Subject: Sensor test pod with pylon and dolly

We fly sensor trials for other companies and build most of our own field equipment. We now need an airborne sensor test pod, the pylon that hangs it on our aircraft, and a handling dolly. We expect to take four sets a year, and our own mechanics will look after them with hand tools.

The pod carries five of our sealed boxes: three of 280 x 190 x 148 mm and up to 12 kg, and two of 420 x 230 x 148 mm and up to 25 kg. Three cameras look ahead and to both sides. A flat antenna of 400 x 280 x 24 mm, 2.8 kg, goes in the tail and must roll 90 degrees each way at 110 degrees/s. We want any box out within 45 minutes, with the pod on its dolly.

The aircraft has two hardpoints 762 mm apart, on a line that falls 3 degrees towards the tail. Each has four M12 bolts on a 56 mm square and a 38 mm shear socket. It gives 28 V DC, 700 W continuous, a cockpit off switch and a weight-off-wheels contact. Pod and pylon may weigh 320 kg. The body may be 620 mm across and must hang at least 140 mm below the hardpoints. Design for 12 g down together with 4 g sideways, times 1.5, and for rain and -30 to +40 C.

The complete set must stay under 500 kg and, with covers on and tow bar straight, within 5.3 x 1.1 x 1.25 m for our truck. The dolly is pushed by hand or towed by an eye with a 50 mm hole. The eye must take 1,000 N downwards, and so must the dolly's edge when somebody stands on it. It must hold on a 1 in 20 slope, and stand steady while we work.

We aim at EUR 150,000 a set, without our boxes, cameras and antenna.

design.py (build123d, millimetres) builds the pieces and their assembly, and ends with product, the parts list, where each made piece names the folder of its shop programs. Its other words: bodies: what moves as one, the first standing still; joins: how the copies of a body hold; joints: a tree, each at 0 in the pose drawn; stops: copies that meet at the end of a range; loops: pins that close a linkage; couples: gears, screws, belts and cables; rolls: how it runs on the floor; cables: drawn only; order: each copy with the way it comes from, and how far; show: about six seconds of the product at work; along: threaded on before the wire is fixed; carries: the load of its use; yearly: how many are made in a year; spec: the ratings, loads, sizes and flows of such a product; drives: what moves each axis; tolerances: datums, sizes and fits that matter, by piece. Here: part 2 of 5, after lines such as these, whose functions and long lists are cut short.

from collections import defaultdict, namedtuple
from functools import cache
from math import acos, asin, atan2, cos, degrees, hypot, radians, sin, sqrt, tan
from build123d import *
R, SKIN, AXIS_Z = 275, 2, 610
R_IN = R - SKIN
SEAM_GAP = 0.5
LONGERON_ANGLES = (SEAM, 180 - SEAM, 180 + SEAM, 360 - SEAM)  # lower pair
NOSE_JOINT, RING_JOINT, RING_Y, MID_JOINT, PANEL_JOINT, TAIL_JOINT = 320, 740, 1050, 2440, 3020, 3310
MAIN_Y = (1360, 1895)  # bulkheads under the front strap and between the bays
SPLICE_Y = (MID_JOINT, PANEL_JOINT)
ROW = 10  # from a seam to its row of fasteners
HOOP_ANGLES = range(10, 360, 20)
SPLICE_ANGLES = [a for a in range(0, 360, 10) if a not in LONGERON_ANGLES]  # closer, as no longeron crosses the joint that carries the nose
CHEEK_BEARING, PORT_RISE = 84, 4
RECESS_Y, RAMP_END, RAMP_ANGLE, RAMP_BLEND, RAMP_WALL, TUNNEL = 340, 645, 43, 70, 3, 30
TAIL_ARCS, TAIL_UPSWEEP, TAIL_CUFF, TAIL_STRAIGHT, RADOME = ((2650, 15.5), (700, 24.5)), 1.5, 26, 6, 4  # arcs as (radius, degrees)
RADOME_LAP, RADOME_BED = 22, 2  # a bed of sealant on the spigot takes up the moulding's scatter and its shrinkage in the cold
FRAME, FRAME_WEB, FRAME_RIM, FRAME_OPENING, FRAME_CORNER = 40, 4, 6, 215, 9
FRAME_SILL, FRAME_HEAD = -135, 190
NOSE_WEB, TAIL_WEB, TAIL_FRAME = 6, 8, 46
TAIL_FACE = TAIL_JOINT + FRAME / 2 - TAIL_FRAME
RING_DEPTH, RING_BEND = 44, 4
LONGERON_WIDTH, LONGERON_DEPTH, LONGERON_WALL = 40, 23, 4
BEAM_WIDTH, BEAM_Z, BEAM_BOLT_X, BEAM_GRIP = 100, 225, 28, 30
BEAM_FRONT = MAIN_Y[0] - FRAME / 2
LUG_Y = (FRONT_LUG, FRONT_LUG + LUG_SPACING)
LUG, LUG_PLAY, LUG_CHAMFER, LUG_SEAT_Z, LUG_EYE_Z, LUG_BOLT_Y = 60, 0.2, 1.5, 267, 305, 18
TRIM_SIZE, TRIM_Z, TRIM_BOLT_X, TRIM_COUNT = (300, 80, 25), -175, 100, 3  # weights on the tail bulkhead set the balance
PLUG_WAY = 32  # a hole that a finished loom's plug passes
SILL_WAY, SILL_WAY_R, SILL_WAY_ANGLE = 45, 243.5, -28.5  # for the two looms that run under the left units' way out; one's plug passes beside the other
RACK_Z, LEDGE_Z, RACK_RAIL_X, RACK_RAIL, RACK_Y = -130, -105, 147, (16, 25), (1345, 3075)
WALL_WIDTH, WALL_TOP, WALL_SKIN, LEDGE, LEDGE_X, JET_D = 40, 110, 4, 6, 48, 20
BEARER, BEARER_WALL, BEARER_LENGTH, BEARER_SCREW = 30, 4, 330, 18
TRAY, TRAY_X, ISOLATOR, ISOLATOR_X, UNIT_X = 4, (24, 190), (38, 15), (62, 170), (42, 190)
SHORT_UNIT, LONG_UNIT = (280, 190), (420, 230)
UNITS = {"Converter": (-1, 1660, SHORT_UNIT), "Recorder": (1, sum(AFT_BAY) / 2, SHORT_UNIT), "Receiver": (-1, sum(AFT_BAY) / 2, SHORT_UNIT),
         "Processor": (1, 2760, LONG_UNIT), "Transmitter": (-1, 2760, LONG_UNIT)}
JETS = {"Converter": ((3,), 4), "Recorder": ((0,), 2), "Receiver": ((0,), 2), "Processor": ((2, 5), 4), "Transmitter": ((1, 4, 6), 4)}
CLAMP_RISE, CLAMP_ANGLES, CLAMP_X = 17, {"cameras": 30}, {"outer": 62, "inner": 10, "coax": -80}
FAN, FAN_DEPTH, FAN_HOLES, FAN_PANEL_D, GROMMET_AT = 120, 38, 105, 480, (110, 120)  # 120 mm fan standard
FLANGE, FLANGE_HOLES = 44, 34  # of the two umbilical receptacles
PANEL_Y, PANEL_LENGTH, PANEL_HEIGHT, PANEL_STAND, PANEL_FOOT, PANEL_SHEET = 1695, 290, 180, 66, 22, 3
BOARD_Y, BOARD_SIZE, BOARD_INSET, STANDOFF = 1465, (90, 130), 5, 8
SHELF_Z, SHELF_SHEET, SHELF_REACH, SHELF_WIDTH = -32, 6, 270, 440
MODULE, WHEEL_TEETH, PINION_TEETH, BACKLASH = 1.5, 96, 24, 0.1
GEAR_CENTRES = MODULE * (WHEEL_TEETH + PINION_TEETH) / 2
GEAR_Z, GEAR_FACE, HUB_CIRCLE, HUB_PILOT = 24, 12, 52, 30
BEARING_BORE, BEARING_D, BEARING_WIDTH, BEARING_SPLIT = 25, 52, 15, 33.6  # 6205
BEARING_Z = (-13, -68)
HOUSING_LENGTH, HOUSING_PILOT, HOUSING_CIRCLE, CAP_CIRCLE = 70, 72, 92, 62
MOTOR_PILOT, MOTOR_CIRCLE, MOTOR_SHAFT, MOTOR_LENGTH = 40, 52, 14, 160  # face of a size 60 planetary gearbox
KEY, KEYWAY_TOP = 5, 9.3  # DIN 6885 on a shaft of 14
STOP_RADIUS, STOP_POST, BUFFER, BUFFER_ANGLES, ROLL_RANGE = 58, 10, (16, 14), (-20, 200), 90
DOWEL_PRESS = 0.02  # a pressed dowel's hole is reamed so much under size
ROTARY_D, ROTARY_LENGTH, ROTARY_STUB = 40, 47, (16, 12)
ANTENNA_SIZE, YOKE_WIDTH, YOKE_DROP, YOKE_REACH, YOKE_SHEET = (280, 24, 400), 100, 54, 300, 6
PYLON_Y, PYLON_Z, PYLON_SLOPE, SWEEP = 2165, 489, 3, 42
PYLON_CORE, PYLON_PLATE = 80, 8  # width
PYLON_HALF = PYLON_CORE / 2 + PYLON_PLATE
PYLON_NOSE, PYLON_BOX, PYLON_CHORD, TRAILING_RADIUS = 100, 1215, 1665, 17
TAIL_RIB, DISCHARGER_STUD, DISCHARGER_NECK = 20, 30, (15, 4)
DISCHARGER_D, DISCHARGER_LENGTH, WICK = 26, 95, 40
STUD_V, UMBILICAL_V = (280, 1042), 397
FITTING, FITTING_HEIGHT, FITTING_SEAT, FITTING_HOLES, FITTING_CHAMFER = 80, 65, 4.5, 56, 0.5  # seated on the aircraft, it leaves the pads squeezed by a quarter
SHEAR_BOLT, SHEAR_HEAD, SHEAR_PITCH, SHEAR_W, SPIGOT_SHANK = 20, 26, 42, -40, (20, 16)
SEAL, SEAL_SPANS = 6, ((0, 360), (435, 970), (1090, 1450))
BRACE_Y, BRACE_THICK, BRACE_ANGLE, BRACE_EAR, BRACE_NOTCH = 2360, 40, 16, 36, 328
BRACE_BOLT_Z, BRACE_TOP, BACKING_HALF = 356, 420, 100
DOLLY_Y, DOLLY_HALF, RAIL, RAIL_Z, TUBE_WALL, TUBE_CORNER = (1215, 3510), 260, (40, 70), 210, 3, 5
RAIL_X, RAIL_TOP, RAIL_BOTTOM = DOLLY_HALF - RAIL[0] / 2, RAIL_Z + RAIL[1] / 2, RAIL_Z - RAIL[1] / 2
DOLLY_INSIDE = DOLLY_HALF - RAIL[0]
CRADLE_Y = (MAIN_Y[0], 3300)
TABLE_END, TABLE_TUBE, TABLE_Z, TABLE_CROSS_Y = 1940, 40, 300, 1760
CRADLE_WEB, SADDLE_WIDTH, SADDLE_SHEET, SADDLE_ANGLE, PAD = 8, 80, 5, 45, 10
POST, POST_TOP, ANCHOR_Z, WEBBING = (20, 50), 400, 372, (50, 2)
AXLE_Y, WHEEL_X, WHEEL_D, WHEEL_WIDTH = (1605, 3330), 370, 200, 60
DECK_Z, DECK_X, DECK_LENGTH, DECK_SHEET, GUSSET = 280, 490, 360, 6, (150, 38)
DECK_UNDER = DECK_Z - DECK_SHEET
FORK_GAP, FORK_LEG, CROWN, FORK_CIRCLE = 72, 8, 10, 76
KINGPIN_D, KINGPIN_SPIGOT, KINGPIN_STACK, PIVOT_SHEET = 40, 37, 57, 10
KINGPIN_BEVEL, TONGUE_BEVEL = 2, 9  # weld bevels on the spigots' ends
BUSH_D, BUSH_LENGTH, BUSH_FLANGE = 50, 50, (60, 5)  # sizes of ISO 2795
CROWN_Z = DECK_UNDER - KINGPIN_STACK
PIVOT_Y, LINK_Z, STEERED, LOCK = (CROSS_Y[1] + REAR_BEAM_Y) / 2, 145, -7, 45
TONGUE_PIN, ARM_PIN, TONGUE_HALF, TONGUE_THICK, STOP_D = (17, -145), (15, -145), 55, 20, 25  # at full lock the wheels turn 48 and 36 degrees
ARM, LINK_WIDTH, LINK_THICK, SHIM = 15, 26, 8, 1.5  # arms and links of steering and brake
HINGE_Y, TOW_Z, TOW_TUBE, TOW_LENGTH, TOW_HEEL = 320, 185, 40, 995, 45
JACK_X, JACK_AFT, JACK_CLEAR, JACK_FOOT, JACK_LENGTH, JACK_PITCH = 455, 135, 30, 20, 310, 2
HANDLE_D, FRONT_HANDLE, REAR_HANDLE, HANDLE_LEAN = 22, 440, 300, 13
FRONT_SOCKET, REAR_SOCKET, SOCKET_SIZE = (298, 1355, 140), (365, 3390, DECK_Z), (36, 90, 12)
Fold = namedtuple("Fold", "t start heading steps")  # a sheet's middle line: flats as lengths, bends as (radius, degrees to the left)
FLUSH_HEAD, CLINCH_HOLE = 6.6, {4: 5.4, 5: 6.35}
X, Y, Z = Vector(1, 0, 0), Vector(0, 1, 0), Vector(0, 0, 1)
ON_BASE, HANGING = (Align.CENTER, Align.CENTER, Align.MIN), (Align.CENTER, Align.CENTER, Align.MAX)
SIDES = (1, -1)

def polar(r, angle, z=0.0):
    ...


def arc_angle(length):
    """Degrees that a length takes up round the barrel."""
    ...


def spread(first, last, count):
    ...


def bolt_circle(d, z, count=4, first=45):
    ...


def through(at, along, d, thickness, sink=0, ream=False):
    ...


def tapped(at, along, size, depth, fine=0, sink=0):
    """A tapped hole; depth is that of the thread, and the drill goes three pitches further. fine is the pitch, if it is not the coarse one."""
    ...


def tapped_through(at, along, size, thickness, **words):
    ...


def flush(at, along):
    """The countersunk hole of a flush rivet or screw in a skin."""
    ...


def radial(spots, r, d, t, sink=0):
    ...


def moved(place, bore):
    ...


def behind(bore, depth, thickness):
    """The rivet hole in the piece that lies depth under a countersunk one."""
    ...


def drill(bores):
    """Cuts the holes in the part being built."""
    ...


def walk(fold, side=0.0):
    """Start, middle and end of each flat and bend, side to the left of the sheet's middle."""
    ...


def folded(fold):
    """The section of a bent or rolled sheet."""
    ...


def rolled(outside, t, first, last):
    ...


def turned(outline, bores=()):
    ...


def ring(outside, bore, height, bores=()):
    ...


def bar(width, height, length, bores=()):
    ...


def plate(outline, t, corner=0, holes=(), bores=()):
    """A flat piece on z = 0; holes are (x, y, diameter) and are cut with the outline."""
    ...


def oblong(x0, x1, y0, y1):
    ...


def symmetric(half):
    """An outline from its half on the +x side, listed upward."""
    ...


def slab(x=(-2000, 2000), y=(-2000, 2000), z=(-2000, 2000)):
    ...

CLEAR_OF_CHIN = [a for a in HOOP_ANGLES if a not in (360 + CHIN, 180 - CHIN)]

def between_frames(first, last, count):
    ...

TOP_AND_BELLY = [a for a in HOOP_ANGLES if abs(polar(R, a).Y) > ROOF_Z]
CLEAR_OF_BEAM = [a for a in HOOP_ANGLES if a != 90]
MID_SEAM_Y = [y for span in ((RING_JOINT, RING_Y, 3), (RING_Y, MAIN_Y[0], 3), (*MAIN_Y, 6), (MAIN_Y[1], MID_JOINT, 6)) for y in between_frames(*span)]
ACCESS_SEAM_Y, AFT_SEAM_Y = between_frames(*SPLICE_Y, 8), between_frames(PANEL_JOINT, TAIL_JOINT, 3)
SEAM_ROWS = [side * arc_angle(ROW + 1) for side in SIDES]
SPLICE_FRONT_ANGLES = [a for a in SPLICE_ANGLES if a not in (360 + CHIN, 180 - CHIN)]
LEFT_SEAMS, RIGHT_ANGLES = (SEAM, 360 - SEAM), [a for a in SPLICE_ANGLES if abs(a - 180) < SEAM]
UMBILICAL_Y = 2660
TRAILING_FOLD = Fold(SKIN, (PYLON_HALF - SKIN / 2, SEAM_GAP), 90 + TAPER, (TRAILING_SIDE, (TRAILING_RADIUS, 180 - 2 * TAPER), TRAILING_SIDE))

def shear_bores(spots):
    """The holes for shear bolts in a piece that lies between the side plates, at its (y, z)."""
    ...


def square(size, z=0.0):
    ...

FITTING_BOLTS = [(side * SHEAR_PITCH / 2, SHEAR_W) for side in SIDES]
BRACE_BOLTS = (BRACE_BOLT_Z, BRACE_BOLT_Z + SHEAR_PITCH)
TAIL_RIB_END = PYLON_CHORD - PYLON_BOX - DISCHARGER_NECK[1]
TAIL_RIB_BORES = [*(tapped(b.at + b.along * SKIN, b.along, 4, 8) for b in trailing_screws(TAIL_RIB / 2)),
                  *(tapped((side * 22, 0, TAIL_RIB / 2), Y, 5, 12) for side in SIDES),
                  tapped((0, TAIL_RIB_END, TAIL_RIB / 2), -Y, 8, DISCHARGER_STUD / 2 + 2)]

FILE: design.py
def trailing_plan(side):
    """The outline of the trailing fairing's inside (side 1) or outside (-1), from the rear spar aft."""
    (start, _, _), nose, (_, _, end) = walk(TRAILING_FOLD, side * SKIN / 2)
    with BuildSketch(mode=Mode.PRIVATE) as plan:
        with BuildLine():
            ThreePointArc(*nose)
            Polyline(nose[2], (end.X, 0), (start.X, 0), nose[0])
        make_face()
    return plan.sketch


def make_tail_rib():
    with BuildPart() as part:
        extrude(trailing_plan(1), TAIL_RIB, Z)
        split(bisect_by=Plane.XZ.offset(-TAIL_RIB_END))
        drill(TAIL_RIB_BORES)
    return part.part


def pylon_seal(span):
    with BuildPart() as part:
        with BuildSketch():
            Polygon(*oblong(-PYLON_HALF, PYLON_HALF, PYLON_NOSE, PYLON_BOX), align=None)
            with Locations((0, PYLON_NOSE)):
                Ellipse(PYLON_HALF, PYLON_NOSE)
            add(Pos(Y=PYLON_BOX) * trailing_plan(-1))
            Polygon(*oblong(-R, R, span[0] - 1, span[1]), align=None, mode=Mode.INTERSECT)
            with Locations((0, STUD_V[0])):
                Rectangle(PYLON_CORE + 1, FITTING + 1, mode=Mode.SUBTRACT)
        extrude(amount=SEAL, dir=Z)
    return part.part


def make_front_pylon_pad():
    return pylon_seal(SEAL_SPANS[0])


def make_mid_pylon_pad():
    return pylon_seal(SEAL_SPANS[1])


def make_aft_pylon_pad():
    return pylon_seal(SEAL_SPANS[2])


# A fitting's flat top is drawn against the aircraft's hardpoint by four M12 bolts of class 12.9, which take weight and roll; its spigot takes drag and side load.
PYLON_FITTING_BORES = [*shear_bores(FITTING_BOLTS), *(tapped(at, -Z, 12, 21) for at in square(FITTING_HOLES, FITTING_SEAT))]
SPIGOT_SEAT = (SPIGOT_SHANK[0], SPIGOT_SHANK[1] + 1)
SHEAR_SPIGOT = [(0, -SPIGOT_SHANK[1]), (SPIGOT_SHANK[0] / 2 + 0.025, -SPIGOT_SHANK[1], 1), (SPIGOT_SHANK[0] / 2 + 0.025, 0), (19, 0), (19, 6), (13, 20), (0, 20)]
# The base's neck passes through the fairing and seats, bare, on the tail rib; a tommy bar in its cross hole tightens it.
DISCHARGER_BASE = [(0, 0), (DISCHARGER_NECK[0] / 2, 0), (DISCHARGER_NECK[0] / 2, DISCHARGER_NECK[1] + 1), (DISCHARGER_D / 2, DISCHARGER_NECK[1] + 1),
                   (DISCHARGER_D / 2, DISCHARGER_LENGTH - 15), (7, DISCHARGER_LENGTH), (0, DISCHARGER_LENGTH)]
DISCHARGER_BASE_BORES = [tapped((0, 0, 0), Z, 8, DISCHARGER_STUD / 2 + 2), tapped((0, 0, DISCHARGER_LENGTH), -Z, 5, 10), through((0, DISCHARGER_D / 2, 35), -Y, 5, DISCHARGER_D)]


def make_pylon_fitting():
    with BuildPart() as part:
        with Locations((0, 0, FITTING_SEAT)):
            Box(PYLON_CORE, FITTING, FITTING_HEIGHT, align=HANGING)
        chamfer(part.edges().group_by(Axis.Z)[-1], FITTING_CHAMFER)
        with Locations((0, 0, FITTING_SEAT)):
            Hole(SPIGOT_SEAT[0] / 2, SPIGOT_SEAT[1])
        drill(PYLON_FITTING_BORES)
    return part.part


def make_shear_spigot():
    return turned(SHEAR_SPIGOT)


def make_discharger_base():
    return turned(DISCHARGER_BASE, DISCHARGER_BASE_BORES)


# The wide lugs on their cross bolts hold the pod against roll; the brace takes up their play, and could hold it alone.
BRACE_R = (R + 14, R + 38)
BRACE_SCREWS = [tapped_through(polar(BRACE_R[1], 90 + side * BRACE_ANGLE, BRACE_THICK / 2), -polar(1, 90 + side * BRACE_ANGLE), 16, BRACE_R[1] - BRACE_R[0]) for side in SIDES]
SWAY_BRACE_BORES = BRACE_SCREWS + shear_bores([(z, BRACE_THICK / 2) for z in BRACE_BOLTS])


def sway_brace_outline():
    core = PYLON_CORE / 2
    heel, toe, tip = (polar(r, 90 - BRACE_ANGLE) + polar(side * BRACE_EAR / 2, -BRACE_ANGLE) for r, side in ((BRACE_R[0], -1), (BRACE_R[0], 1), (BRACE_R[1], 1)))
    root = tip.Y + (tip.X - core) * tan(radians(BRACE_ANGLE))
    with BuildSketch(mode=Mode.PRIVATE) as outline:
        Polygon(*symmetric([*((p.X, p.Y) for p in (heel, toe, tip)), (core, root), (core, BRACE_TOP)]), align=None)
        fillet([v for v in outline.vertices() if abs(v.X) < heel.X + 1], FRAME_CORNER)
        fillet([v for v in outline.vertices() if abs(v.X) > toe.X - 1], 3)
    return outline.sketch


def make_sway_brace():
    with BuildPart() as part:
        extrude(sway_brace_outline(), BRACE_THICK, Z)
        drill(SWAY_BRACE_BORES)
    return part.part


# ================================================================ frames and beams (z forward from the aft face)
def notches(beam):
    """The gaps in a frame for the longerons and the top beam."""
    with BuildSketch(mode=Mode.PRIVATE) as gaps:
        with Locations(*(Rot(Z=a) * Pos(X=R_IN) for a in LONGERON_ANGLES)):
            RectangleRounded(2 * LONGERON_DEPTH + 4, LONGERON_WIDTH + 2, FRAME_CORNER)
        if beam:
            with Locations((0, R_IN)):
                RectangleRounded(BEAM_WIDTH + 1, 2 * (R_IN - BEAM_Z), FRAME_CORNER)
    return gaps.sketch


def frame_opening():
    with BuildSketch(mode=Mode.PRIVATE) as opening:
        Circle(FRAME_OPENING)
        Polygon(*oblong(-R, R, FRAME_SILL, FRAME_HEAD), align=None, mode=Mode.INTERSECT)
        fillet([v for v in opening.vertices() if abs(v.Y) > 1], 12)
    return opening.sketch


def frame_pockets():
    with BuildSketch(mode=Mode.PRIVATE) as pockets:
        Circle(R_IN - FRAME_RIM)
        with BuildSketch(mode=Mode.SUBTRACT):
            Circle(FRAME_OPENING + 5)
            Polygon(*oblong(-R, R, RACK_Z - BEARER, R), align=None, mode=Mode.INTERSECT)
        with Locations(*(Rot(Z=a) * Pos(X=R_IN) for a in LONGERON_ANGLES)):
            Rectangle(200, LONGERON_WIDTH + 14, mode=Mode.SUBTRACT)
        with Locations((0, R_IN)):
            Rectangle(BEAM_WIDTH + 20, 200, mode=Mode.SUBTRACT)
        with Locations(Rot(Z=SILL_WAY_ANGLE) * Pos(X=R_IN)):  # a full-depth boss carries the web's shear round the looms' way
            Rectangle(200, SILL_WAY + 2 * FRAME_RIM, mode=Mode.SUBTRACT)
        fillet([v for v in pockets.vertices() if abs(v.Y) > 1], FRAME_CORNER)
    return pockets.sketch


def rim_taps(angles, rows, r=R_IN, rim=FRAME_RIM):
    return [tapped_through(polar(r, a, z), -polar(1, a), 4, rim) for a in angles for z in rows]


BEARER_SCREW_X = (-100, 100)
CLAMP_TAPS = {**{name: tapped_through(polar(FRAME_OPENING, a, FRAME / 2), polar(1, a), 4, 5) for name, a in CLAMP_ANGLES.items()},
              **{name: tapped((x, FRAME_HEAD, FRAME / 2), Y, 4, 8) for name, x in CLAMP_X.items()}}
SILL_WAY_AT, FRAME_EARTH = polar(SILL_WAY_R, SILL_WAY_ANGLE), tapped((46, FRAME_HEAD + 15, 0), Z, 4, 9)
MAIN_BULKHEAD_BORES = [*(tapped((side * BEAM_BOLT_X, BEAM_Z, FRAME / 2), -Y, 12, 23) for side in SIDES), FRAME_EARTH,
                       *(tapped((x, RACK_Z - BEARER_SCREW, 0), Z, 6, 14) for x in BEARER_SCREW_X),
                       *rim_taps(CLEAR_OF_BEAM, [FRAME / 2 - ROW, FRAME / 2 + ROW]), *CLAMP_TAPS.values()]


def make_main_bulkhead():
    with BuildPart() as part:
        Cylinder(R_IN, FRAME, align=ON_BASE)
        extrude(notches(True), FRAME, Z, mode=Mode.SUBTRACT)
        extrude(frame_opening(), FRAME, Z, mode=Mode.SUBTRACT)
        extrude(Pos(Z=FRAME_WEB) * frame_pockets(), FRAME, Z, mode=Mode.SUBTRACT)
        with Locations(SILL_WAY_AT):
            Hole(SILL_WAY / 2)
        drill(MAIN_BULKHEAD_BORES)
    return part.part


NOSE_CABLE_HOLE = (0, 40, PLUG_WAY)
SHELF_SCREWS = [(x, SHELF_Z - drop) for x in (-170, 0, 170) for drop in (45, 85)]
NOSE_BULKHEAD_BORES = [*rim_taps(TOP_AND_BELLY, [FRAME / 2 - ROW]), *rim_taps(CLEAR_OF_CHIN, [FRAME / 2 + ROW]),
                       *(tapped_through((x, y, 0), Z, 6, NOSE_WEB) for x, y in SHELF_SCREWS)]


def make_nose_bulkhead():
    with BuildPart() as part:
        Cylinder(R_IN, FRAME, align=ON_BASE)
        with Locations((0, 0, NOSE_WEB)):
            Cylinder(R_IN - FRAME_RIM, FRAME, align=ON_BASE, mode=Mode.SUBTRACT)
        with Locations(NOSE_CABLE_HOLE[:2]):
            Hole(NOSE_CABLE_HOLE[2] / 2)
        drill(NOSE_BULKHEAD_BORES)
    return part.part


# The tail bulkhead and the antenna drive have z aft from the bulkhead's forward face.
BEAM_END_SCREWS = [through((side * BEAM_BOLT_X, BEAM_Z + 20, TAIL_WEB), -Z, 9, TAIL_WEB) for side in SIDES]
MOTOR_SCREWS = [through(at - Y * GEAR_CENTRES, -Z, 5.5, TAIL_WEB) for at in bolt_circle(MOTOR_CIRCLE, TAIL_WEB)]
SERVO_AT, SERVO_SIZE, DUPLEXER_AT, DUPLEXER_SIZE = (-150, 20), (76, 110, 34), (150, 20), (50, 70, 26)
SERVO_SOCKETS = [Pos(u, v, SERVO_SIZE[2]) for v in (35, -25) for u in (-18, 18)]  # supply and commands, motor, resolver, encoder
DUPLEXER_SOCKETS = [Pos(0, v, DUPLEXER_SIZE[2]) for v in (0, -22, 22)]  # transmitter, receiver, antenna
EAR = 8  # from a flanged box to its screws
TAIL_BOX_SCREWS = [(x, y + side * (size[1] / 2 + EAR)) for (x, y), size in ((SERVO_AT, SERVO_SIZE), (DUPLEXER_AT, DUPLEXER_SIZE)) for side in SIDES]
TRIM_BOLTS = [through((side * TRIM_BOLT_X, TRIM_Z, TAIL_WEB), -Z, 11, TAIL_WEB) for side in SIDES]
TAIL_HOLES = [(0, 0, HOUSING_PILOT), (0, -GEAR_CENTRES, MOTOR_PILOT)]
TAIL_SPIGOT = R - RADOME - RADOME_BED
TAIL_RIM = TAIL_SPIGOT - FRAME_RIM
TAIL_STEP = TAIL_JOINT - TAIL_FACE
TAIL_BULKHEAD_BORES = [*rim_taps(HOOP_ANGLES, [TAIL_STEP - ROW], R_IN, R_IN - TAIL_RIM), *rim_taps(CLEAR_OF_BEAM, [TAIL_STEP + ROW], TAIL_SPIGOT),
                       *BEAM_END_SCREWS, *MOTOR_SCREWS, *TRIM_BOLTS,
                       *(tapped_through(at, Z, 6, TAIL_WEB) for at in bolt_circle(HOUSING_CIRCLE, 0)),
                       *(through(polar(STOP_RADIUS, a), Z, STOP_POST - DOWEL_PRESS, TAIL_WEB, ream=True) for a in BUFFER_ANGLES),
                       *(tapped_through((x, y, 0), Z, 4, TAIL_WEB) for x, y in TAIL_BOX_SCREWS)]


def make_tail_bulkhead():
    with BuildPart() as part:
        Cylinder(R_IN, TAIL_STEP, align=ON_BASE)
        Cylinder(TAIL_SPIGOT, TAIL_FRAME, align=ON_BASE)
        with Locations((0, 0, TAIL_WEB)):
            Cylinder(TAIL_RIM, TAIL_FRAME, align=ON_BASE, mode=Mode.SUBTRACT)
        for x, y, d in TAIL_HOLES:
            with Locations((x, y)):
                Hole(d / 2)
        drill(TAIL_BULKHEAD_BORES)
    return part.part


TRIM_WEIGHT_BORES = [through((side * TRIM_BOLT_X, 0, 0), Z, 11, TRIM_SIZE[2]) for side in SIDES]


def make_trim_weight():
    return bar(*TRIM_SIZE, TRIM_WEIGHT_BORES)


FAN_PANEL_RIVETS = [flush(at, Z) for at in bolt_circle(FAN_PANEL_D - 24, 0, 8, 22.5)]
RING_ROW = RING_DEPTH - FRAME / 2


def ring_row(angles, z):
    """Rivet holes, and those of the right skin's captive nuts."""
    return [bore for a in angles for bore in radial([(a, z)], R_IN, CLINCH_HOLE[4] if a in RIGHT_ANGLES else 4.2, SKIN)]


SPLICE_RING_BORES = ring_row(SPLICE_ANGLES, RING_ROW - ROW) + radial([(a, RING_ROW + ROW) for a in SPLICE_FRONT_ANGLES], R_IN, 4.2, SKIN)
RING_FRAME_BORES = ring_row(HOOP_ANGLES, RING_ROW) + [behind(b, 0, SKIN) for b in FAN_PANEL_RIVETS]


def light_frame(bores):
    corner = RING_BEND + SKIN
    section = Fold(SKIN, (FRAME_OPENING, SKIN / 2), 0, (R_IN - corner - FRAME_OPENING, (RING_BEND + SKIN / 2, 90), RING_DEPTH - corner))
    with BuildPart() as part:
        revolve(Plane.XZ * folded(section), Axis.Z)
        extrude(notches(False), RING_DEPTH, Z, mode=Mode.SUBTRACT)
        drill(bores)
    return part.part


def make_splice_ring():
    return light_frame(SPLICE_RING_BORES)


def make_ring_frame():
    return light_frame(RING_FRAME_BORES)


def under_skin(x, r=R_IN):
    return x, sqrt(r * r - x * x)


LONGERON_LENGTH = TAIL_FACE - RING_JOINT - 2
MID_SEAM_Z, ACCESS_SEAM_Z, AFT_SEAM_Z = ([TAIL_FACE - 1 - y for y in stations] for stations in (MID_SEAM_Y, ACCESS_SEAM_Y, AFT_SEAM_Y))
LONGERON_ROWS = [90 + row for row in SEAM_ROWS]
LONGERON_NUTS = [(a, z) for a in LONGERON_ROWS for z in ACCESS_SEAM_Z]  # steel threads along the access panels
LONGERON_AFT_BORES = radial(LONGERON_NUTS, R_IN, CLINCH_HOLE[4], LONGERON_WALL) + rim_taps(LONGERON_ROWS, AFT_SEAM_Z, R_IN, LONGERON_WALL)
LEFT_LONGERON_BORES = radial([(a, z) for a in LONGERON_ROWS for z in MID_SEAM_Z], R_IN, 4.2, LONGERON_WALL) + LONGERON_AFT_BORES
RIGHT_LONGERON_BORES = rim_taps(LONGERON_ROWS, MID_SEAM_Z, R_IN, LONGERON_WALL) + LONGERON_AFT_BORES


def longeron_section(grow=0.0):
    half, stem = arc_angle(LONGERON_WIDTH / 2 + grow), LONGERON_WALL / 2 + grow
    with BuildSketch(mode=Mode.PRIVATE) as section:
        add(folded(rolled(R_IN, LONGERON_WALL + grow, 90 - half, 90 + half)))
        Polygon(*oblong(-stem, stem, R_IN - LONGERON_DEPTH - grow, R_IN - 1), align=None)
    return section.sketch


def longeron(bores):
    with BuildPart() as part:
        extrude(longeron_section(), LONGERON_LENGTH, Z)
        drill(bores)
    return part.part


def make_left_longeron():
    return longeron(LEFT_LONGERON_BORES)


def make_right_longeron():
    return longeron(RIGHT_LONGERON_BORES)


BAFFLE = 3


def make_air_baffle():
    """Shuts the ring frame's gap round a longeron, so that warm air can't come back to the fan."""
    with BuildPart() as part:
        with BuildSketch():
            Circle(R_IN - 0.3)
            Polygon(*oblong(-32, 32, FAN_PANEL_D / 2 + 1, R), align=None, mode=Mode.INTERSECT)
            add(longeron_section(0.3), mode=Mode.SUBTRACT)
        extrude(amount=BAFFLE, dir=Z)
    return part.part


# The top beam lies along x, aft from its front end, with z up from its underside.
BEAM_LENGTH = TAIL_FACE - BEAM_FRONT
BEAM_BOLTS = [(y - BEAM_FRONT, side * BEAM_BOLT_X) for y in MAIN_Y + SPLICE_Y for side in SIDES]
BEAM_SEATS = [y - BEAM_FRONT for y in (*LUG_Y, UMBILICAL_Y)]  # flats across the crown
BEAM_SEAT, BEAM_HOLE, BEAM_COUNTERBORE = LUG + 1, 13, 20
LUG_SCREWS = [(u * LUG_BOLT_Y, v * BEAM_BOLT_X) for u in SIDES for v in SIDES]
BEAM_LUG_SCREWS = [through((x + u, v, 0), Z, BEAM_HOLE, LUG_SEAT_Z - BEAM_Z) for x in BEAM_SEATS[:2] for u, v in LUG_SCREWS]
TOP_BEAM_BORES = [*(tapped((BEAM_LENGTH, b.at.X, b.at.Y - BEAM_Z), -X, 8, 20) for b in BEAM_END_SCREWS), *BEAM_LUG_SCREWS,
                  *(through((x, y, 0), Z, BEAM_HOLE, BEAM_GRIP) for x, y in BEAM_BOLTS),
                  *(tapped((BRACE_Y - BEAM_FRONT, side * BEAM_BOLT_X, 0), Z, 12, 28) for side in SIDES),
                  *(tapped(at + X * BEAM_SEATS[2], -Z, 4, 9) for at in square(FLANGE_HOLES, LUG_SEAT_Z - BEAM_Z))]
BRACE_BACKING_BORES = [through((side * BEAM_BOLT_X, FRAME_HEAD, BRACE_THICK / 2), Y, BEAM_HOLE, BEAM_Z - FRAME_HEAD) for side in SIDES]


def make_top_beam():
    half, shoulder = BEAM_WIDTH / 2, under_skin(BEAM_WIDTH / 2)[1] - BEAM_Z
    with BuildPart() as part:
        with BuildSketch(Plane.YZ):
            with BuildLine():
                ThreePointArc((half, shoulder), (0, R_IN - BEAM_Z), (-half, shoulder))
                Polyline((-half, shoulder), (-half, FRAME_CORNER), (FRAME_CORNER - half, 0), (half - FRAME_CORNER, 0), (half, FRAME_CORNER), (half, shoulder))
            make_face()
        extrude(amount=BEAM_LENGTH, dir=X)
        with Locations(*((x, 0, LUG_SEAT_Z - BEAM_Z) for x in BEAM_SEATS)):
            Box(BEAM_SEAT, 2 * BEAM_WIDTH, LUG, align=ON_BASE, mode=Mode.SUBTRACT)
        with Locations((BEAM_SEATS[2], 0)):
            Hole(PLUG_WAY / 2)
        with Locations(*((x, y, BEAM_GRIP) for x, y in BEAM_BOLTS)):
            Cylinder(BEAM_COUNTERBORE / 2, R_IN - BEAM_Z, align=ON_BASE, mode=Mode.SUBTRACT)
        drill(TOP_BEAM_BORES)
    return part.part


def brace_backing_outline():
    with BuildSketch(mode=Mode.PRIVATE) as outline:
        Circle(R_IN)
        Polygon(*symmetric([(BEAM_WIDTH / 2 + 20, FRAME_HEAD), (BACKING_HALF, BEAM_Z), (BACKING_HALF, R)]), align=None, mode=Mode.INTERSECT)
        add(notches(True), mode=Mode.SUBTRACT)
    return outline.sketch


def make_brace_backing():
    """Carries the skin under the sway brace's pads."""
    with BuildPart() as part:
        extrude(brace_backing_outline(), BRACE_THICK, Z)
        drill(BRACE_BACKING_BORES)
    return part.part


# A lug fills the pylon's width, and one cross bolt holds it there; x aft, y up from its middle, z to the left.
LUG_WIDTH = PYLON_CORE - LUG_PLAY
LUG_EARTH = tapped((LUG / 2, 15, 0), -X, 4, 9)
LUG_BORES = [through((0, LUG_EYE_Z - LUG_SEAT_Z - LUG / 2, LUG_WIDTH / 2), -Z, SHEAR_BOLT, LUG_WIDTH, ream=True),
             *(tapped((u, -LUG / 2, v), Y, 12, 21) for u, v in LUG_SCREWS), LUG_EARTH, moved(Rot(Y=180), LUG_EARTH)]


def make_suspension_lug():
    with BuildPart() as part:
        Box(LUG, LUG, LUG_WIDTH)
        chamfer(part.edges().filter_by(Plane.XY), LUG_CHAMFER)
        drill(LUG_BORES)
    return part.part


# ================================================================ rack and cooling (z forward from the aft end)
RACK_LENGTH = RACK_Y[1] - RACK_Y[0]
BEARER_Y = [y + FRAME / 2 for y in MAIN_Y + SPLICE_Y]
RACK_FEET = [RACK_Y[1] - y - BEARER_SCREW for y in BEARER_Y]
BEARER_FRAME_SCREWS = [through((BEARER_WALL, BEARER_SCREW, x), -X, 6.6, BEARER_WALL) for x in BEARER_SCREW_X]
BEARER_RACK_SCREWS = [through((BEARER_SCREW, BEARER_WALL, x), -Y, 5.8, BEARER_WALL) for x in (-RACK_RAIL_X, 0, RACK_RAIL_X)]
BEARER_BORES = BEARER_FRAME_SCREWS + BEARER_RACK_SCREWS
TRAY_SCREW_X = (36, RACK_RAIL_X)


def make_rack_bearer():
    with BuildPart() as part:
        with BuildSketch():
            Rectangle(BEARER, BEARER_WALL, align=Align.MIN)
            Rectangle(BEARER_WALL, BEARER, align=Align.MIN)
        extrude(amount=BEARER_LENGTH / 2, both=True)
        drill(BEARER_BORES)
    return part.part


def tray_ends(size):
    return [side * (size[0] / 2 + 14) for side in SIDES]


def isolator_spots(size):
    return [(x, side * (size[0] / 2 - 25)) for x in ISOLATOR_X for side in SIDES]


TRAY_STATIONS = sorted({RACK_Y[1] - y - end for _, y, size in UNITS.values() for end in tray_ends(size)})
RACK_RAIL_BORES = [tapped((0, side * RACK_RAIL[1] / 2, z), -Y * side, 5, 8) for side, stations in zip(SIDES, (TRAY_STATIONS, RACK_FEET)) for z in stations]


def make_rack_rail():
    return bar(*RACK_RAIL, RACK_LENGTH, RACK_RAIL_BORES)


# On the cooling wall's left face, as (station, height).
PANEL_FOOT_SCREWS = [(PANEL_Y + side * (PANEL_LENGTH / 2 + PANEL_FOOT - 6), z) for side in SIDES for z in (-60, 60)]
BOARD_HOLES = [(u * (BOARD_SIZE[0] / 2 - BOARD_INSET), v * (BOARD_SIZE[1] / 2 - BOARD_INSET)) for u in SIDES for v in SIDES]
CONTACTOR_AT, CONTACTOR_SIZE, SWITCH_AT, SWITCH_SIZE = (1640, 0), (40, 44, 40), (1752, 0), (36, 100, 22)
BOARD_PLUGS = {"supply": (22, 55), "coil": (36, 22), "link": (36, -12), "stop": (-16, 55), "fan": (-36, 22), "probe": (0, -55)}
WALL_CELLS = spread(LEDGE_Z, WALL_TOP - WALL_SKIN / 2, 8)
WALL_EARTHS = {name: tapped_through((side * WALL_WIDTH / 2, sum(WALL_CELLS[1:3]) / 2, RACK_Y[1] - y - size[0] / 2 - 22), -X * side, 4, WALL_SKIN)
               for name, (side, y, size) in UNITS.items()}
RACK_EARTH = tapped_through((WALL_WIDTH / 2, sum(WALL_CELLS[-2:]) / 2, 20), -X, 4, WALL_SKIN)
COOLING_WALL_BORES = [
    *WALL_EARTHS.values(), RACK_EARTH,
    *(tapped_through((0, RACK_Z, z), Y, 5, LEDGE) for z in RACK_FEET),
    *(tapped_through((side * TRAY_SCREW_X[0], LEDGE_Z - LEDGE, RACK_Y[1] - y - end), Y, 5, LEDGE) for side, y, size in UNITS.values() for end in tray_ends(size)),
    *(through((side * WALL_WIDTH / 2, (WALL_CELLS[cell] + WALL_CELLS[cell + 1]) / 2, RACK_Y[1] - y - off), -X * side, JET_D, WALL_SKIN)
      for name, (side, y, size) in UNITS.items() for cell in JETS[name][0] for off in between_frames(-size[0] / 2, size[0] / 2, JETS[name][1])),
    *(tapped_through((WALL_WIDTH / 2, z, RACK_Y[1] - y), -X, size, WALL_SKIN) for size, spots in (
        (3, [(BOARD_Y + u, v) for u, v in BOARD_HOLES]),
        (4, PANEL_FOOT_SCREWS),
        (4, [(y + side * (box[1] / 2 + EAR), z) for (y, z), box in ((CONTACTOR_AT, CONTACTOR_SIZE), (SWITCH_AT, SWITCH_SIZE)) for side in SIDES])) for y, z in spots)]


def make_cooling_wall():
    half, inside = WALL_WIDTH / 2, WALL_WIDTH / 2 - WALL_SKIN
    with BuildPart() as part:
        with BuildSketch() as section:
            Polygon(*oblong(-half, half, RACK_Z, WALL_TOP), align=None)
            Polygon(*oblong(-LEDGE_X, LEDGE_X, LEDGE_Z - LEDGE, LEDGE_Z), align=None)
            for low, high in zip([RACK_Z + LEDGE - WALL_SKIN / 2, *WALL_CELLS], WALL_CELLS):
                Polygon(*oblong(-inside, inside, low + WALL_SKIN / 2, high - WALL_SKIN / 2), align=None, mode=Mode.SUBTRACT)
            fillet(section.vertices(), 1)
        extrude(amount=RACK_LENGTH)
        drill(COOLING_WALL_BORES)
    return part.part


def make_wall_cap():
    return plate(oblong(-WALL_WIDTH / 2, WALL_WIDTH / 2, RACK_Z, WALL_TOP), SKIN, 2)


def tray(size):
    reach = tray_ends(size)[0] + 10
    holes = [*((x, y, 5.8) for x in TRAY_SCREW_X for y in tray_ends(size)), *((x, y, 6.6) for x, y in isolator_spots(size)),
             *((98, y, 50) for y in spread(70 - size[0] / 2, size[0] / 2 - 70, 3))]
    return plate(oblong(*TRAY_X, -reach, reach), TRAY, 6, holes)


def make_short_tray():
    return tray(SHORT_UNIT)


def make_long_tray():
    return tray(LONG_UNIT)


FAN_SCREWS = [(u * FAN_HOLES / 2, v * FAN_HOLES / 2) for u in SIDES for v in SIDES]
FAN_LEAD_AT = (90, -60)
FAN_PANEL_Y = RING_Y + RING_ROW + SKIN


def make_fan_panel():
    with BuildPart() as part:
        with BuildSketch():
            Circle(FAN_PANEL_D / 2)
            Circle(FAN / 2 - 2, mode=Mode.SUBTRACT)
            with Locations(*FAN_SCREWS):
                Circle(4.5 / 2, mode=Mode.SUBTRACT)
            with Locations(GROMMET_AT, FAN_LEAD_AT):
                Circle(PLUG_WAY / 2, mode=Mode.SUBTRACT)
        extrude(amount=SKIN)
        drill(FAN_PANEL_RIVETS)
    return part.part


def make_air_duct():
    length, flange, wall = RACK_Y[0] - FAN_PANEL_Y - SEAM_GAP, 5, 2.5
    with BuildPart() as part:
        with BuildSketch():
            RectangleRounded(FAN + 6, FAN + 6, 8)
            Circle(FAN / 2 - wall, mode=Mode.SUBTRACT)
            with Locations(*FAN_SCREWS):
                Circle(4.5 / 2, mode=Mode.SUBTRACT)
        extrude(amount=-flange)
        for inset, mode in ((0, Mode.ADD), (wall, Mode.SUBTRACT)):
            with BuildSketch(Plane.XY.offset(-flange)):
                RectangleRounded(FAN + 2 - 2 * inset, FAN + 2 - 2 * inset, FAN / 2 - inset)
            with BuildSketch(Plane((0, (WALL_TOP + LEDGE_Z) / 2, -length))):
                RectangleRounded(WALL_WIDTH - 2 * inset, WALL_TOP - LEDGE_Z - 2 * inset, 6 - inset)
            loft(ruled=True, mode=mode)
    return part.part


# The connector panel is a hat section: x along the pod, y out from the wall, z down.
PANEL_BEND = 1.5 * PANEL_SHEET
PANEL_LEG = (PANEL_FOOT, (PANEL_BEND, 90), PANEL_STAND - 4 * PANEL_SHEET, (PANEL_BEND, -90))
PANEL_FOLD = Fold(PANEL_SHEET, (-PANEL_LENGTH / 2 - PANEL_SHEET - PANEL_FOOT, PANEL_SHEET / 2), 0, (*PANEL_LEG, PANEL_LENGTH - 4 * PANEL_SHEET, *reversed(PANEL_LEG)))
RECEPTACLES = [(PANEL_Y + off, z) for z in (55, -55) for off in (-105, -35, 35, 105)]
# All breakers stand in one row across the panel's face: the control board's, the main one, and the block of seven branches.
BOARD_BREAKER_AT, BREAKER_AT, BUS_AT, BUS_SIZE = (PANEL_Y - 128, 0), (PANEL_Y - 100, 0), (PANEL_Y + 57, 0), (162, 32, 30)
BUS_BUTTONS, BUS_SCREWS = spread(-60, 60, 7), (-75, 75)


def panel_holes(d, spots, level=PANEL_STAND):
    return [through((y - PANEL_Y, level, -z), -Y, d, PANEL_SHEET) for y, z in spots]


CONNECTOR_PANEL_BORES = panel_holes(12.5, [BOARD_BREAKER_AT, BREAKER_AT]) + panel_holes(4.5, [(BUS_AT[0] + off, BUS_AT[1]) for off in BUS_SCREWS])

def make_connector_panel():
    with BuildPart() as part:
        extrude(folded(PANEL_FOLD), PANEL_HEIGHT / 2, both=True)
        drill(panel_holes(20.5, RECEPTACLES) + panel_holes(10, [(BUS_AT[0] + off, BUS_AT[1]) for off in BUS_BUTTONS]) + panel_holes(5, PANEL_FOOT_SCREWS, PANEL_SHEET))
        drill(CONNECTOR_PANEL_BORES)
    return part.part


def make_control_board():
    return plate(oblong(-BOARD_SIZE[0] / 2, BOARD_SIZE[0] / 2, -BOARD_SIZE[1] / 2, BOARD_SIZE[1] / 2), 1.6, holes=[(u, v, 3.2) for u, v in BOARD_HOLES])


# The camera shelf has x forward from the nose bulkhead's web, y up and z to the pod's right.
SHELF_BEND = 12
SHELF_FOLD = Fold(SHELF_SHEET, (SHELF_SHEET / 2, SHELF_Z - 100), 90, (100 - SHELF_BEND - SHELF_SHEET / 2, (SHELF_BEND, -90), SHELF_REACH - SHELF_BEND - SHELF_SHEET / 2))
SHELF_PLACE = Plane((0, RECESS_Y - NOSE_WEB - R, 0), -Y, -X).location
CAMERA_REACH, CAMERA_FEET = 160, [(side * 36, 0) for side in SIDES]
CAMERA_PLACES = [Rot(Z=bearing) * Pos(0, -CAMERA_REACH, SHELF_Z) for bearing in (0, CHEEK_BEARING, -CHEEK_BEARING)]
SHELF_BORES = [moved(SHELF_PLACE.inverse() * place, tapped_through((x, y, 0), -Z, 5, SHELF_SHEET)) for place in CAMERA_PLACES for x, y in CAMERA_FEET]


def make_camera_shelf():
    with BuildPart() as part:
        extrude(folded(SHELF_FOLD), SHELF_WIDTH / 2, both=True)
        with BuildSketch(Plane.ZX):
            Polygon(*symmetric([(SHELF_WIDTH / 2, -1), (SHELF_WIDTH / 2, 135), (55, SHELF_REACH)]), align=None)
        extrude(amount=R, both=True, mode=Mode.INTERSECT)
        drill(SHELF_BORES + [through((SHELF_SHEET, y, x), -X, 6.6, SHELF_SHEET) for x, y in SHELF_SCREWS])
    return part.part


# ================================================================ antenna roll drive
BEARING_SEAT = BEARING_Z[0] + BEARING_WIDTH
SPINDLE_HOUSING = [(BEARING_D / 2, -HOUSING_LENGTH), (36, -HOUSING_LENGTH), (36, -10), (55, -10), (55, 0), (HOUSING_PILOT / 2 - 0.02, 0),
                   (HOUSING_PILOT / 2 - 0.02, 7), (23, 7), (23, BEARING_SEAT), (BEARING_D / 2, BEARING_SEAT)]
HOUSING_SCREWS = [through(at, Z, 6.6, 10) for at in bolt_circle(HOUSING_CIRCLE, -10)]
SPINDLE_HOUSING_BORES = HOUSING_SCREWS + [tapped(at, Z, 4, 8) for at in bolt_circle(CAP_CIRCLE, -HOUSING_LENGTH)]
SPINDLE_END, JOURNAL = -80, BEARING_BORE + 0.01  # k5
SPINDLE = [(7, SPINDLE_END), (JOURNAL / 2, SPINDLE_END, 1), (JOURNAL / 2, BEARING_SEAT), (15.5, BEARING_SEAT), (15.5, GEAR_Z - 10), (35, GEAR_Z - 10),
           (35, GEAR_Z), (HUB_PILOT / 2 - 0.02, GEAR_Z), (HUB_PILOT / 2 - 0.02, GEAR_Z + 10), (7, GEAR_Z + 10)]
DOWEL_AT = polar(HUB_CIRCLE / 2, 90, GEAR_Z)
SPINDLE_BORES = [*(tapped_through(at, -Z, 6, 10) for at in bolt_circle(HUB_CIRCLE, GEAR_Z)), through(DOWEL_AT, -Z, 6 - DOWEL_PRESS, 10, ream=True),
                 tapped((0, 0, SPINDLE_END), Z, ROTARY_STUB[0], ROTARY_STUB[1] + 3)]
SPACER_LENGTH = BEARING_Z[0] - BEARING_Z[1] - BEARING_WIDTH
BEARING_SPACER = oblong(BEARING_BORE / 2 + 0.1, 15.5, 0, SPACER_LENGTH)
WHEEL_BLANK = oblong(HUB_PILOT / 2, MODULE * (WHEEL_TEETH / 2 + 1), 0, GEAR_FACE)
GEAR_WHEEL_BORES = [*(through(at, -Z, 6.6, GEAR_FACE) for at in bolt_circle(HUB_CIRCLE, GEAR_FACE)),
                    *(through(at, -Z, 22, GEAR_FACE) for at in bolt_circle(100, GEAR_FACE, 6, 0)),
                    through((0, DOWEL_AT.Y, GEAR_FACE), -Z, 6.1, GEAR_FACE, ream=True), through((0, STOP_RADIUS, GEAR_FACE), -Z, 8 - DOWEL_PRESS, GEAR_FACE, ream=True)]
PINION_TIP, PINION_HUB = MODULE * (PINION_TEETH / 2 + 1), 11
PINION_BLANK = [(MOTOR_SHAFT / 2, -PINION_HUB), (15, -PINION_HUB), (15, -1), (PINION_TIP, -1), (PINION_TIP, GEAR_FACE), (MOTOR_SHAFT / 2, GEAR_FACE)]
PINION_BORES = [tapped_through((15, 0, -6), -X, 4, 6)]


def make_spindle_housing():
    return turned(SPINDLE_HOUSING, SPINDLE_HOUSING_BORES)


def make_spindle():
    return turned(SPINDLE, SPINDLE_BORES)


def make_bearing_spacer():
    return turned(BEARING_SPACER)


def make_bearing_cap():
    return ring(72, 42, 4, [through(at, Z, 4.5, 4) for at in bolt_circle(CAP_CIRCLE, 0)])


def gear(blank, teeth, bores):
    """Involute teeth of 20 degrees, one of them on +x."""
    pitch = MODULE * teeth / 2
    base, root = pitch * cos(radians(20)), pitch - 1.25 * MODULE

    def half_gap(r):
        pressure = acos(min(base / r, 1))
        return 90 / teeth + degrees(BACKLASH / 2 / pitch + tan(pressure) - pressure - tan(radians(20)) + radians(20))

    radii = spread(max(base, root), pitch + 1.1 * MODULE, 3)
    with BuildSketch() as gap:
        with BuildLine():
            left, right = ([polar(r, side * half_gap(r)) for r in radii] for side in SIDES)
            ThreePointArc(*left)
            ThreePointArc(*right)
            Line(left[2], right[2])
            Polyline(left[0], *(polar(root, side * half_gap(root)) for side in SIDES if root < base), right[0])
        make_face()
    with BuildPart() as part:
        add(turned(blank, bores))
        with BuildSketch(Plane.XY.offset(-2)):
            with PolarLocations(0, teeth, 180 / teeth):
                add(gap.sketch)
        extrude(amount=GEAR_FACE + 4, dir=Z, mode=Mode.SUBTRACT)
    return part.part


def make_gear_wheel():
    return gear(WHEEL_BLANK, WHEEL_TEETH, GEAR_WHEEL_BORES)


def make_pinion():
    with BuildPart() as part:
        add(gear(PINION_BLANK, PINION_TEETH, PINION_BORES))
        add(slab((0, KEYWAY_TOP), (-KEY / 2, KEY / 2)), mode=Mode.SUBTRACT)
    return part.part


# The antenna yoke has x aft from the gear wheel and y up.
YOKE_BEND, YOKE_TOP, ANTENNA_FEED, FEED_HOLE = 12, 36, 140, 16
YOKE_FOLD = Fold(YOKE_SHEET, (YOKE_SHEET / 2, YOKE_TOP), -90, (YOKE_TOP + YOKE_DROP - YOKE_BEND - YOKE_SHEET / 2, (YOKE_BEND, 90), YOKE_REACH - YOKE_BEND - YOKE_SHEET / 2))
YOKE_HUB_SCREWS = [through((YOKE_SHEET, at.Y, at.X), -X, 6.6, YOKE_SHEET) for at in bolt_circle(HUB_CIRCLE, 0)]
ANTENNA_SCREWS = [through((x, YOKE_SHEET - YOKE_DROP, side * 22), -Y, 6.6, YOKE_SHEET) for x in (90, 280) for side in SIDES]
FEED_HOLES = [through((YOKE_SHEET, 0, 0), -X, FEED_HOLE, YOKE_SHEET), through((ANTENNA_FEED, YOKE_SHEET - YOKE_DROP, 0), -Y, FEED_HOLE, YOKE_SHEET)]


def make_antenna_yoke():
    with BuildPart() as part:
        extrude(folded(YOKE_FOLD), YOKE_WIDTH / 2, both=True)
        drill(YOKE_HUB_SCREWS + ANTENNA_SCREWS + FEED_HOLES)
    return part.part


def make_yoke_gusset():
    back, floor = YOKE_SHEET, YOKE_SHEET - YOKE_DROP
    return plate([(back, floor + 12), (back + 12, floor), (YOKE_REACH - 40, floor), (YOKE_REACH - 40, floor + 8), (back + 8, YOKE_TOP - 4), (back, YOKE_TOP - 4)], 4)


# ================================================================ dolly frame
Tube = namedtuple("Tube", "width height length mitred")  # along z about its middle; mitres leave the +x side long
SIDE_RAIL = Tube(*RAIL, DOLLY_Y[1] - DOLLY_Y[0] - RAIL[0], True)
END_BEAM = Tube(*RAIL, 2 * RAIL_X, True)
CROSS_TUBE = Tube(*RAIL, 2 * DOLLY_INSIDE, False)
TABLE_SIDE = Tube(TABLE_TUBE, TABLE_TUBE, TABLE_END - DOLLY_Y[0] - TABLE_TUBE, True)
TABLE_END_TUBE = Tube(TABLE_TUBE, TABLE_TUBE, 2 * RAIL_X, True)
TABLE_CROSS = Tube(TABLE_TUBE, TABLE_TUBE, 2 * DOLLY_INSIDE, False)
TOW_BAR = Tube(TOW_TUBE, TOW_TUBE, TOW_LENGTH, False)
TOW_BAR_BORES = [through((TOW_TUBE / 2, 0, TOW_LENGTH / 2 - TOW_HEEL), -X, 12.3, TOW_TUBE)]
TABLE_LEG = (25, TABLE_Z - TABLE_TUBE / 2 - RAIL_TOP)


def vent(tube):
    return [through((0, -tube.height / 2, 60), Y, 5, TUBE_WALL)]


def box_tube(tube, bores=None):
    with BuildPart() as part:
        with BuildSketch():
            RectangleRounded(tube.width, tube.height, TUBE_CORNER)
            offset(amount=-TUBE_WALL, mode=Mode.SUBTRACT)
        extrude(amount=tube.length / 2 + tube.width * tube.mitred, both=True)
        for end in SIDES if tube.mitred else ():
            split(bisect_by=Plane((0, 0, end * tube.length / 2), z_dir=(-1, 0, end)), keep=Keep.BOTTOM)
        drill(bores or vent(tube))
    return part.part


def make_side_rail():
    return box_tube(SIDE_RAIL)


def make_end_beam():
    return box_tube(END_BEAM)


def make_cross_tube():
    return box_tube(CROSS_TUBE)


def make_table_side():
    return box_tube(TABLE_SIDE)


def make_table_end():
    return box_tube(TABLE_END_TUBE)


def make_table_cross_tube():
    return box_tube(TABLE_CROSS)


def make_table_leg():
    return ring(TABLE_LEG[0], 0, TABLE_LEG[1])


RAIL_DOUBLER, RAIL_DOUBLER_Y = Tube(40, 60, 260, False), 2980
STOWAGE_TUBE, STOWAGE_Y = Tube(20, 30, 220, False), 2970


def make_rail_doubler():
    return box_tube(RAIL_DOUBLER)


def make_stowage_tube():
    return box_tube(STOWAGE_TUBE)


def make_lashing_lug():
    return plate(oblong(0, 30, -26, 26), 8, holes=[(15, 0, 12)])


# Cradle pieces have their origin on the pod's axis.
SADDLE_R = R + PAD + SADDLE_SHEET
SADDLE_FOLD = rolled(SADDLE_R, SADDLE_SHEET, 270 - SADDLE_ANGLE, 270 + SADDLE_ANGLE)
PAD_FOLD = rolled(R + PAD, PAD, 270 - SADDLE_ANGLE, 270 + SADDLE_ANGLE)  # cut flat; it takes the curve as it is glued on


def make_cradle_web():
    with BuildPart() as part:
        with BuildSketch():
            Polygon(*oblong(-DOLLY_INSIDE, DOLLY_INSIDE, RAIL_TOP - AXIS_Z, POST_TOP - AXIS_Z), align=None)
            Circle(SADDLE_R, mode=Mode.SUBTRACT)
        extrude(amount=CRADLE_WEB)
    return part.part


def make_saddle():
    with BuildPart() as part:
        extrude(folded(SADDLE_FOLD), SADDLE_WIDTH / 2, both=True)
    return part.part


def make_cradle_pad():
    with BuildPart() as part:
        extrude(folded(PAD_FOLD), SADDLE_WIDTH / 2, both=True)
    return part.part


FRONT_POST, REAR_POST = POST_TOP - TABLE_Z - TABLE_TUBE / 2, POST_TOP - RAIL_TOP
POST_FACE = DOLLY_INSIDE + POST[0]


def post_bores(length):
    return [tapped_through((POST[0] / 2, 0, length - POST_TOP + ANCHOR_Z), -X, 10, POST[0])]


def make_front_post():
    return bar(*POST, FRONT_POST, post_bores(FRONT_POST))


def make_rear_post():
    return bar(*POST, REAR_POST, post_bores(REAR_POST))


def make_strap_keeper():
    return plate(oblong(-20, 20, -20, 20), 5, 4, [(0, 0, 11)])


def strap_fold(over_pylon):
    """From the left post round the barrel, and over the pylon's top where it stands in the way, to the right post."""
    t, bend = WEBBING[1], 3
    wrap, knee = R + t / 2, Vector(POST_FACE + t / 2 + bend, POST_TOP - AXIS_Z)
    splay = degrees(atan2(-knee.Y, knee.X) - acos((wrap + bend) / knee.length))
    rise = [50, (bend, -splay), sqrt(knee.length**2 - (wrap + bend) ** 2)]
    top = (wrap, 180 + 2 * splay)
    if over_pylon:
        corner = Vector(PYLON_HALF, PYLON_Z + SEAL - (CRADLE_Y[1] - WEBBING[0] / 2 - PYLON_Y) * tan(radians(PYLON_SLOPE)) + t / 2 - bend)
        leave = degrees(atan2(corner.Y, corner.X) - acos((wrap - bend) / corner.length))
        rise += [(wrap, splay + leave), sqrt(corner.length**2 - (wrap - bend) ** 2), (bend, 90 - leave)]
        top = 2 * corner.X
    return Fold(t, (POST_FACE + t / 2, knee.Y - 50), 90, (*rise, top, *reversed(rise)))


def make_strap(over_pylon):
    runs = walk(strap_fold(over_pylon))
    path = Edge.make_line(*runs[2][::2]) if over_pylon else Edge.make_three_point_arc(*runs[3])
    with BuildPart() as part:
        extrude(folded(strap_fold(over_pylon)), WEBBING[0] / 2, both=True)
        with BuildSketch(Plane(path @ 0.27, Z, (path % 0.27).cross(Z))):  # the cam buckle
            RectangleRounded(WEBBING[0] + 8, 64, 6)
            with GridLocations(0, 34, 1, 2):
                Rectangle(WEBBING[0] - 4, 12, mode=Mode.SUBTRACT)
        extrude(amount=8)
        drill([through((side * (POST_FACE + WEBBING[1]), ANCHOR_Z - AXIS_Z, 0), -X * side, 10.5, WEBBING[1]) for side in SIDES])
    return part.part


# An outrigger has z outboard from the rail, y up from its deck's top; hand is the side of x that lies aft.
DECK_BEND, DECK_REACH = 10 + DECK_SHEET / 2, DECK_X - DOLLY_HALF
DECK_CORNER = DECK_BEND + DECK_SHEET / 2
OUTRIGGER_FOLD = Fold(DECK_SHEET, ((DECK_LENGTH - DECK_SHEET) / 2, -GUSSET[0]), 90,
                      (GUSSET[0] - DECK_CORNER, (DECK_BEND, 90), DECK_LENGTH - 2 * DECK_CORNER, (DECK_BEND, 90), GUSSET[0] - DECK_CORNER))
DECK_LIP = (5, 30, DECK_LENGTH - 2 * DECK_CORNER)


def outrigger(hand):
    centre = WHEEL_X - DOLLY_HALF
    holes = [(0, centre, KINGPIN_D + 2), (hand * JACK_AFT, JACK_X - DOLLY_HALF, 26.4), *((at.X, centre + at.Y, 9) for at in bolt_circle(FORK_CIRCLE, 0))]
    with BuildPart() as part:
        extrude(folded(OUTRIGGER_FOLD), DECK_REACH, Z)
        with BuildSketch(Plane.ZY):
            Polygon((0, -GUSSET[0]), (DECK_REACH, -GUSSET[0]), (DECK_REACH, -GUSSET[1]), align=None)
        extrude(amount=DECK_LENGTH, both=True, mode=Mode.SUBTRACT)
        drill([through((x, 0, z), -Y, d, DECK_SHEET) for x, z, d in holes])
    return part.part


def make_left_outrigger():
    return outrigger(1)


def make_right_outrigger():
    return outrigger(-1)


def make_deck_lip():
    return bar(*DECK_LIP)


JACK_NUT = [(8, -25), (18, -25), (18, 0), (13, 0), (13, DECK_SHEET), (8, DECK_SHEET)]
JACK_PIN_Z = JACK_LENGTH - 14
JACK_THREAD = JACK_PIN_Z - 12
JACK_SCREW_BORES = [through((8, 0, JACK_PIN_Z), -X, 5, 16)]


def make_jack_nut():
    return turned(JACK_NUT)


def make_jack_screw():
    return turned(oblong(0, 8, 0, JACK_LENGTH), JACK_SCREW_BORES)


HANDLE_SOCKET = [(0, 0), (SOCKET_SIZE[0] / 2, 0), (SOCKET_SIZE[0] / 2, SOCKET_SIZE[1]), (HANDLE_D / 2 + 0.25, SOCKET_SIZE[1]),
                 (HANDLE_D / 2 + 0.25, SOCKET_SIZE[2]), (0, SOCKET_SIZE[2])]
SOCKET_BLOCK = (FRONT_SOCKET[0] - SOCKET_SIZE[0] / 2 - DOLLY_HALF, 30, 45)


def make_handle_socket():
    return turned(HANDLE_SOCKET)


def make_socket_block():
    return bar(*SOCKET_BLOCK)


def make_front_handle():
    return ring(HANDLE_D, HANDLE_D - 6, FRONT_HANDLE)


def make_rear_handle():
    return ring(HANDLE_D, HANDLE_D - 6, REAR_HANDLE)


# ================================================================ running gear
FORK_TAPS = [tapped_through(at, -Z, 8, CROWN) for at in bolt_circle(FORK_CIRCLE, CROWN)]
FORK_OUTSIDE = FORK_GAP / 2 + FORK_LEG


def fork_leg(height):
    with BuildPart() as part:
        with BuildSketch():
            Polygon(*symmetric([(30, 0), (40, height)]), align=None)
            Circle(30)
            Circle(16.3 / 2, mode=Mode.SUBTRACT)
        extrude(amount=FORK_LEG)
    return part.part


def make_fixed_fork_leg():
    return fork_leg(DECK_UNDER - CROWN - WHEEL_D / 2)


def make_steered_fork_leg():
    return fork_leg(CROWN_Z - CROWN - WHEEL_D / 2)


def make_fork_plate():
    return plate(oblong(-55, 55, -50, 50), CROWN, 8, bores=FORK_TAPS)


def make_fork_crown():
    return plate(oblong(-52, 52, -44, 44), CROWN, 8, [(0, 0, KINGPIN_SPIGOT + 0.2)])


def kingpin_top(deck):
    return KINGPIN_STACK + deck + 0.5


def kingpin_outline(crown, deck, bevel):
    """The spigot ends 3 short in its hole and is welded from below, from the root of its bevel until the hole is full."""
    return [(0, 3 - crown), (KINGPIN_SPIGOT / 2, 3 - crown, bevel), (KINGPIN_SPIGOT / 2, 0),
            (KINGPIN_D / 2 - 0.04, 0), (KINGPIN_D / 2 - 0.04, kingpin_top(deck), 1), (0, kingpin_top(deck))]


KINGPIN, TONGUE_KINGPIN = kingpin_outline(CROWN, DECK_SHEET, KINGPIN_BEVEL), kingpin_outline(TONGUE_THICK, PIVOT_SHEET, TONGUE_BEVEL)
KINGPIN_BORES, TONGUE_KINGPIN_BORES = ([tapped((0, 0, kingpin_top(deck)), -Z, 10, 18)] for deck in (DECK_SHEET, PIVOT_SHEET))
KINGPIN_HOUSING = [(BUSH_D / 2, BUSH_FLANGE[1]), (31, BUSH_FLANGE[1]), (31, KINGPIN_STACK - CROWN), (48, KINGPIN_STACK - CROWN), (48, KINGPIN_STACK), (BUSH_D / 2, KINGPIN_STACK)]
KINGPIN_HOUSING_BORES = [moved(Pos(Z=KINGPIN_STACK - CROWN), bore) for bore in FORK_TAPS]


def make_kingpin():
    return turned(KINGPIN, KINGPIN_BORES)


def make_tongue_kingpin():
    return turned(TONGUE_KINGPIN, TONGUE_KINGPIN_BORES)


def make_kingpin_housing():
    return turned(KINGPIN_HOUSING, KINGPIN_HOUSING_BORES)


def make_kingpin_cap():
    return ring(KINGPIN_D + 14, 11, 5)


def make_kingpin_bush():
    flange, thick, tight = BUSH_FLANGE[0] / 2, BUSH_FLANGE[1], BUSH_D / 2 + 0.04
    return turned([(KINGPIN_D / 2, 0), (flange, 0), (flange, thick), (tight, thick), (tight, BUSH_LENGTH), (KINGPIN_D / 2, BUSH_LENGTH)])


STEERING_ARM_BORES = [tapped_through((*ARM_PIN, ARM), -Z, 8, ARM)]
TONGUE_BORES = [tapped_through((side * TONGUE_PIN[0], TONGUE_PIN[1], TONGUE_THICK), -Z, 8, TONGUE_THICK) for side in SIDES]
TIE_LENGTH = hypot(WHEEL_X - ARM_PIN[0] - TONGUE_PIN[0], PIVOT_Y + TONGUE_PIN[1] - AXLE_Y[1] - ARM_PIN[1])
STEERING_STOP = (STOP_D, RAIL_BOTTOM - LINK_Z + TONGUE_THICK)
REST_BLOCK = (30, 20, TOW_Z - TOW_TUBE / 2 - LINK_Z)
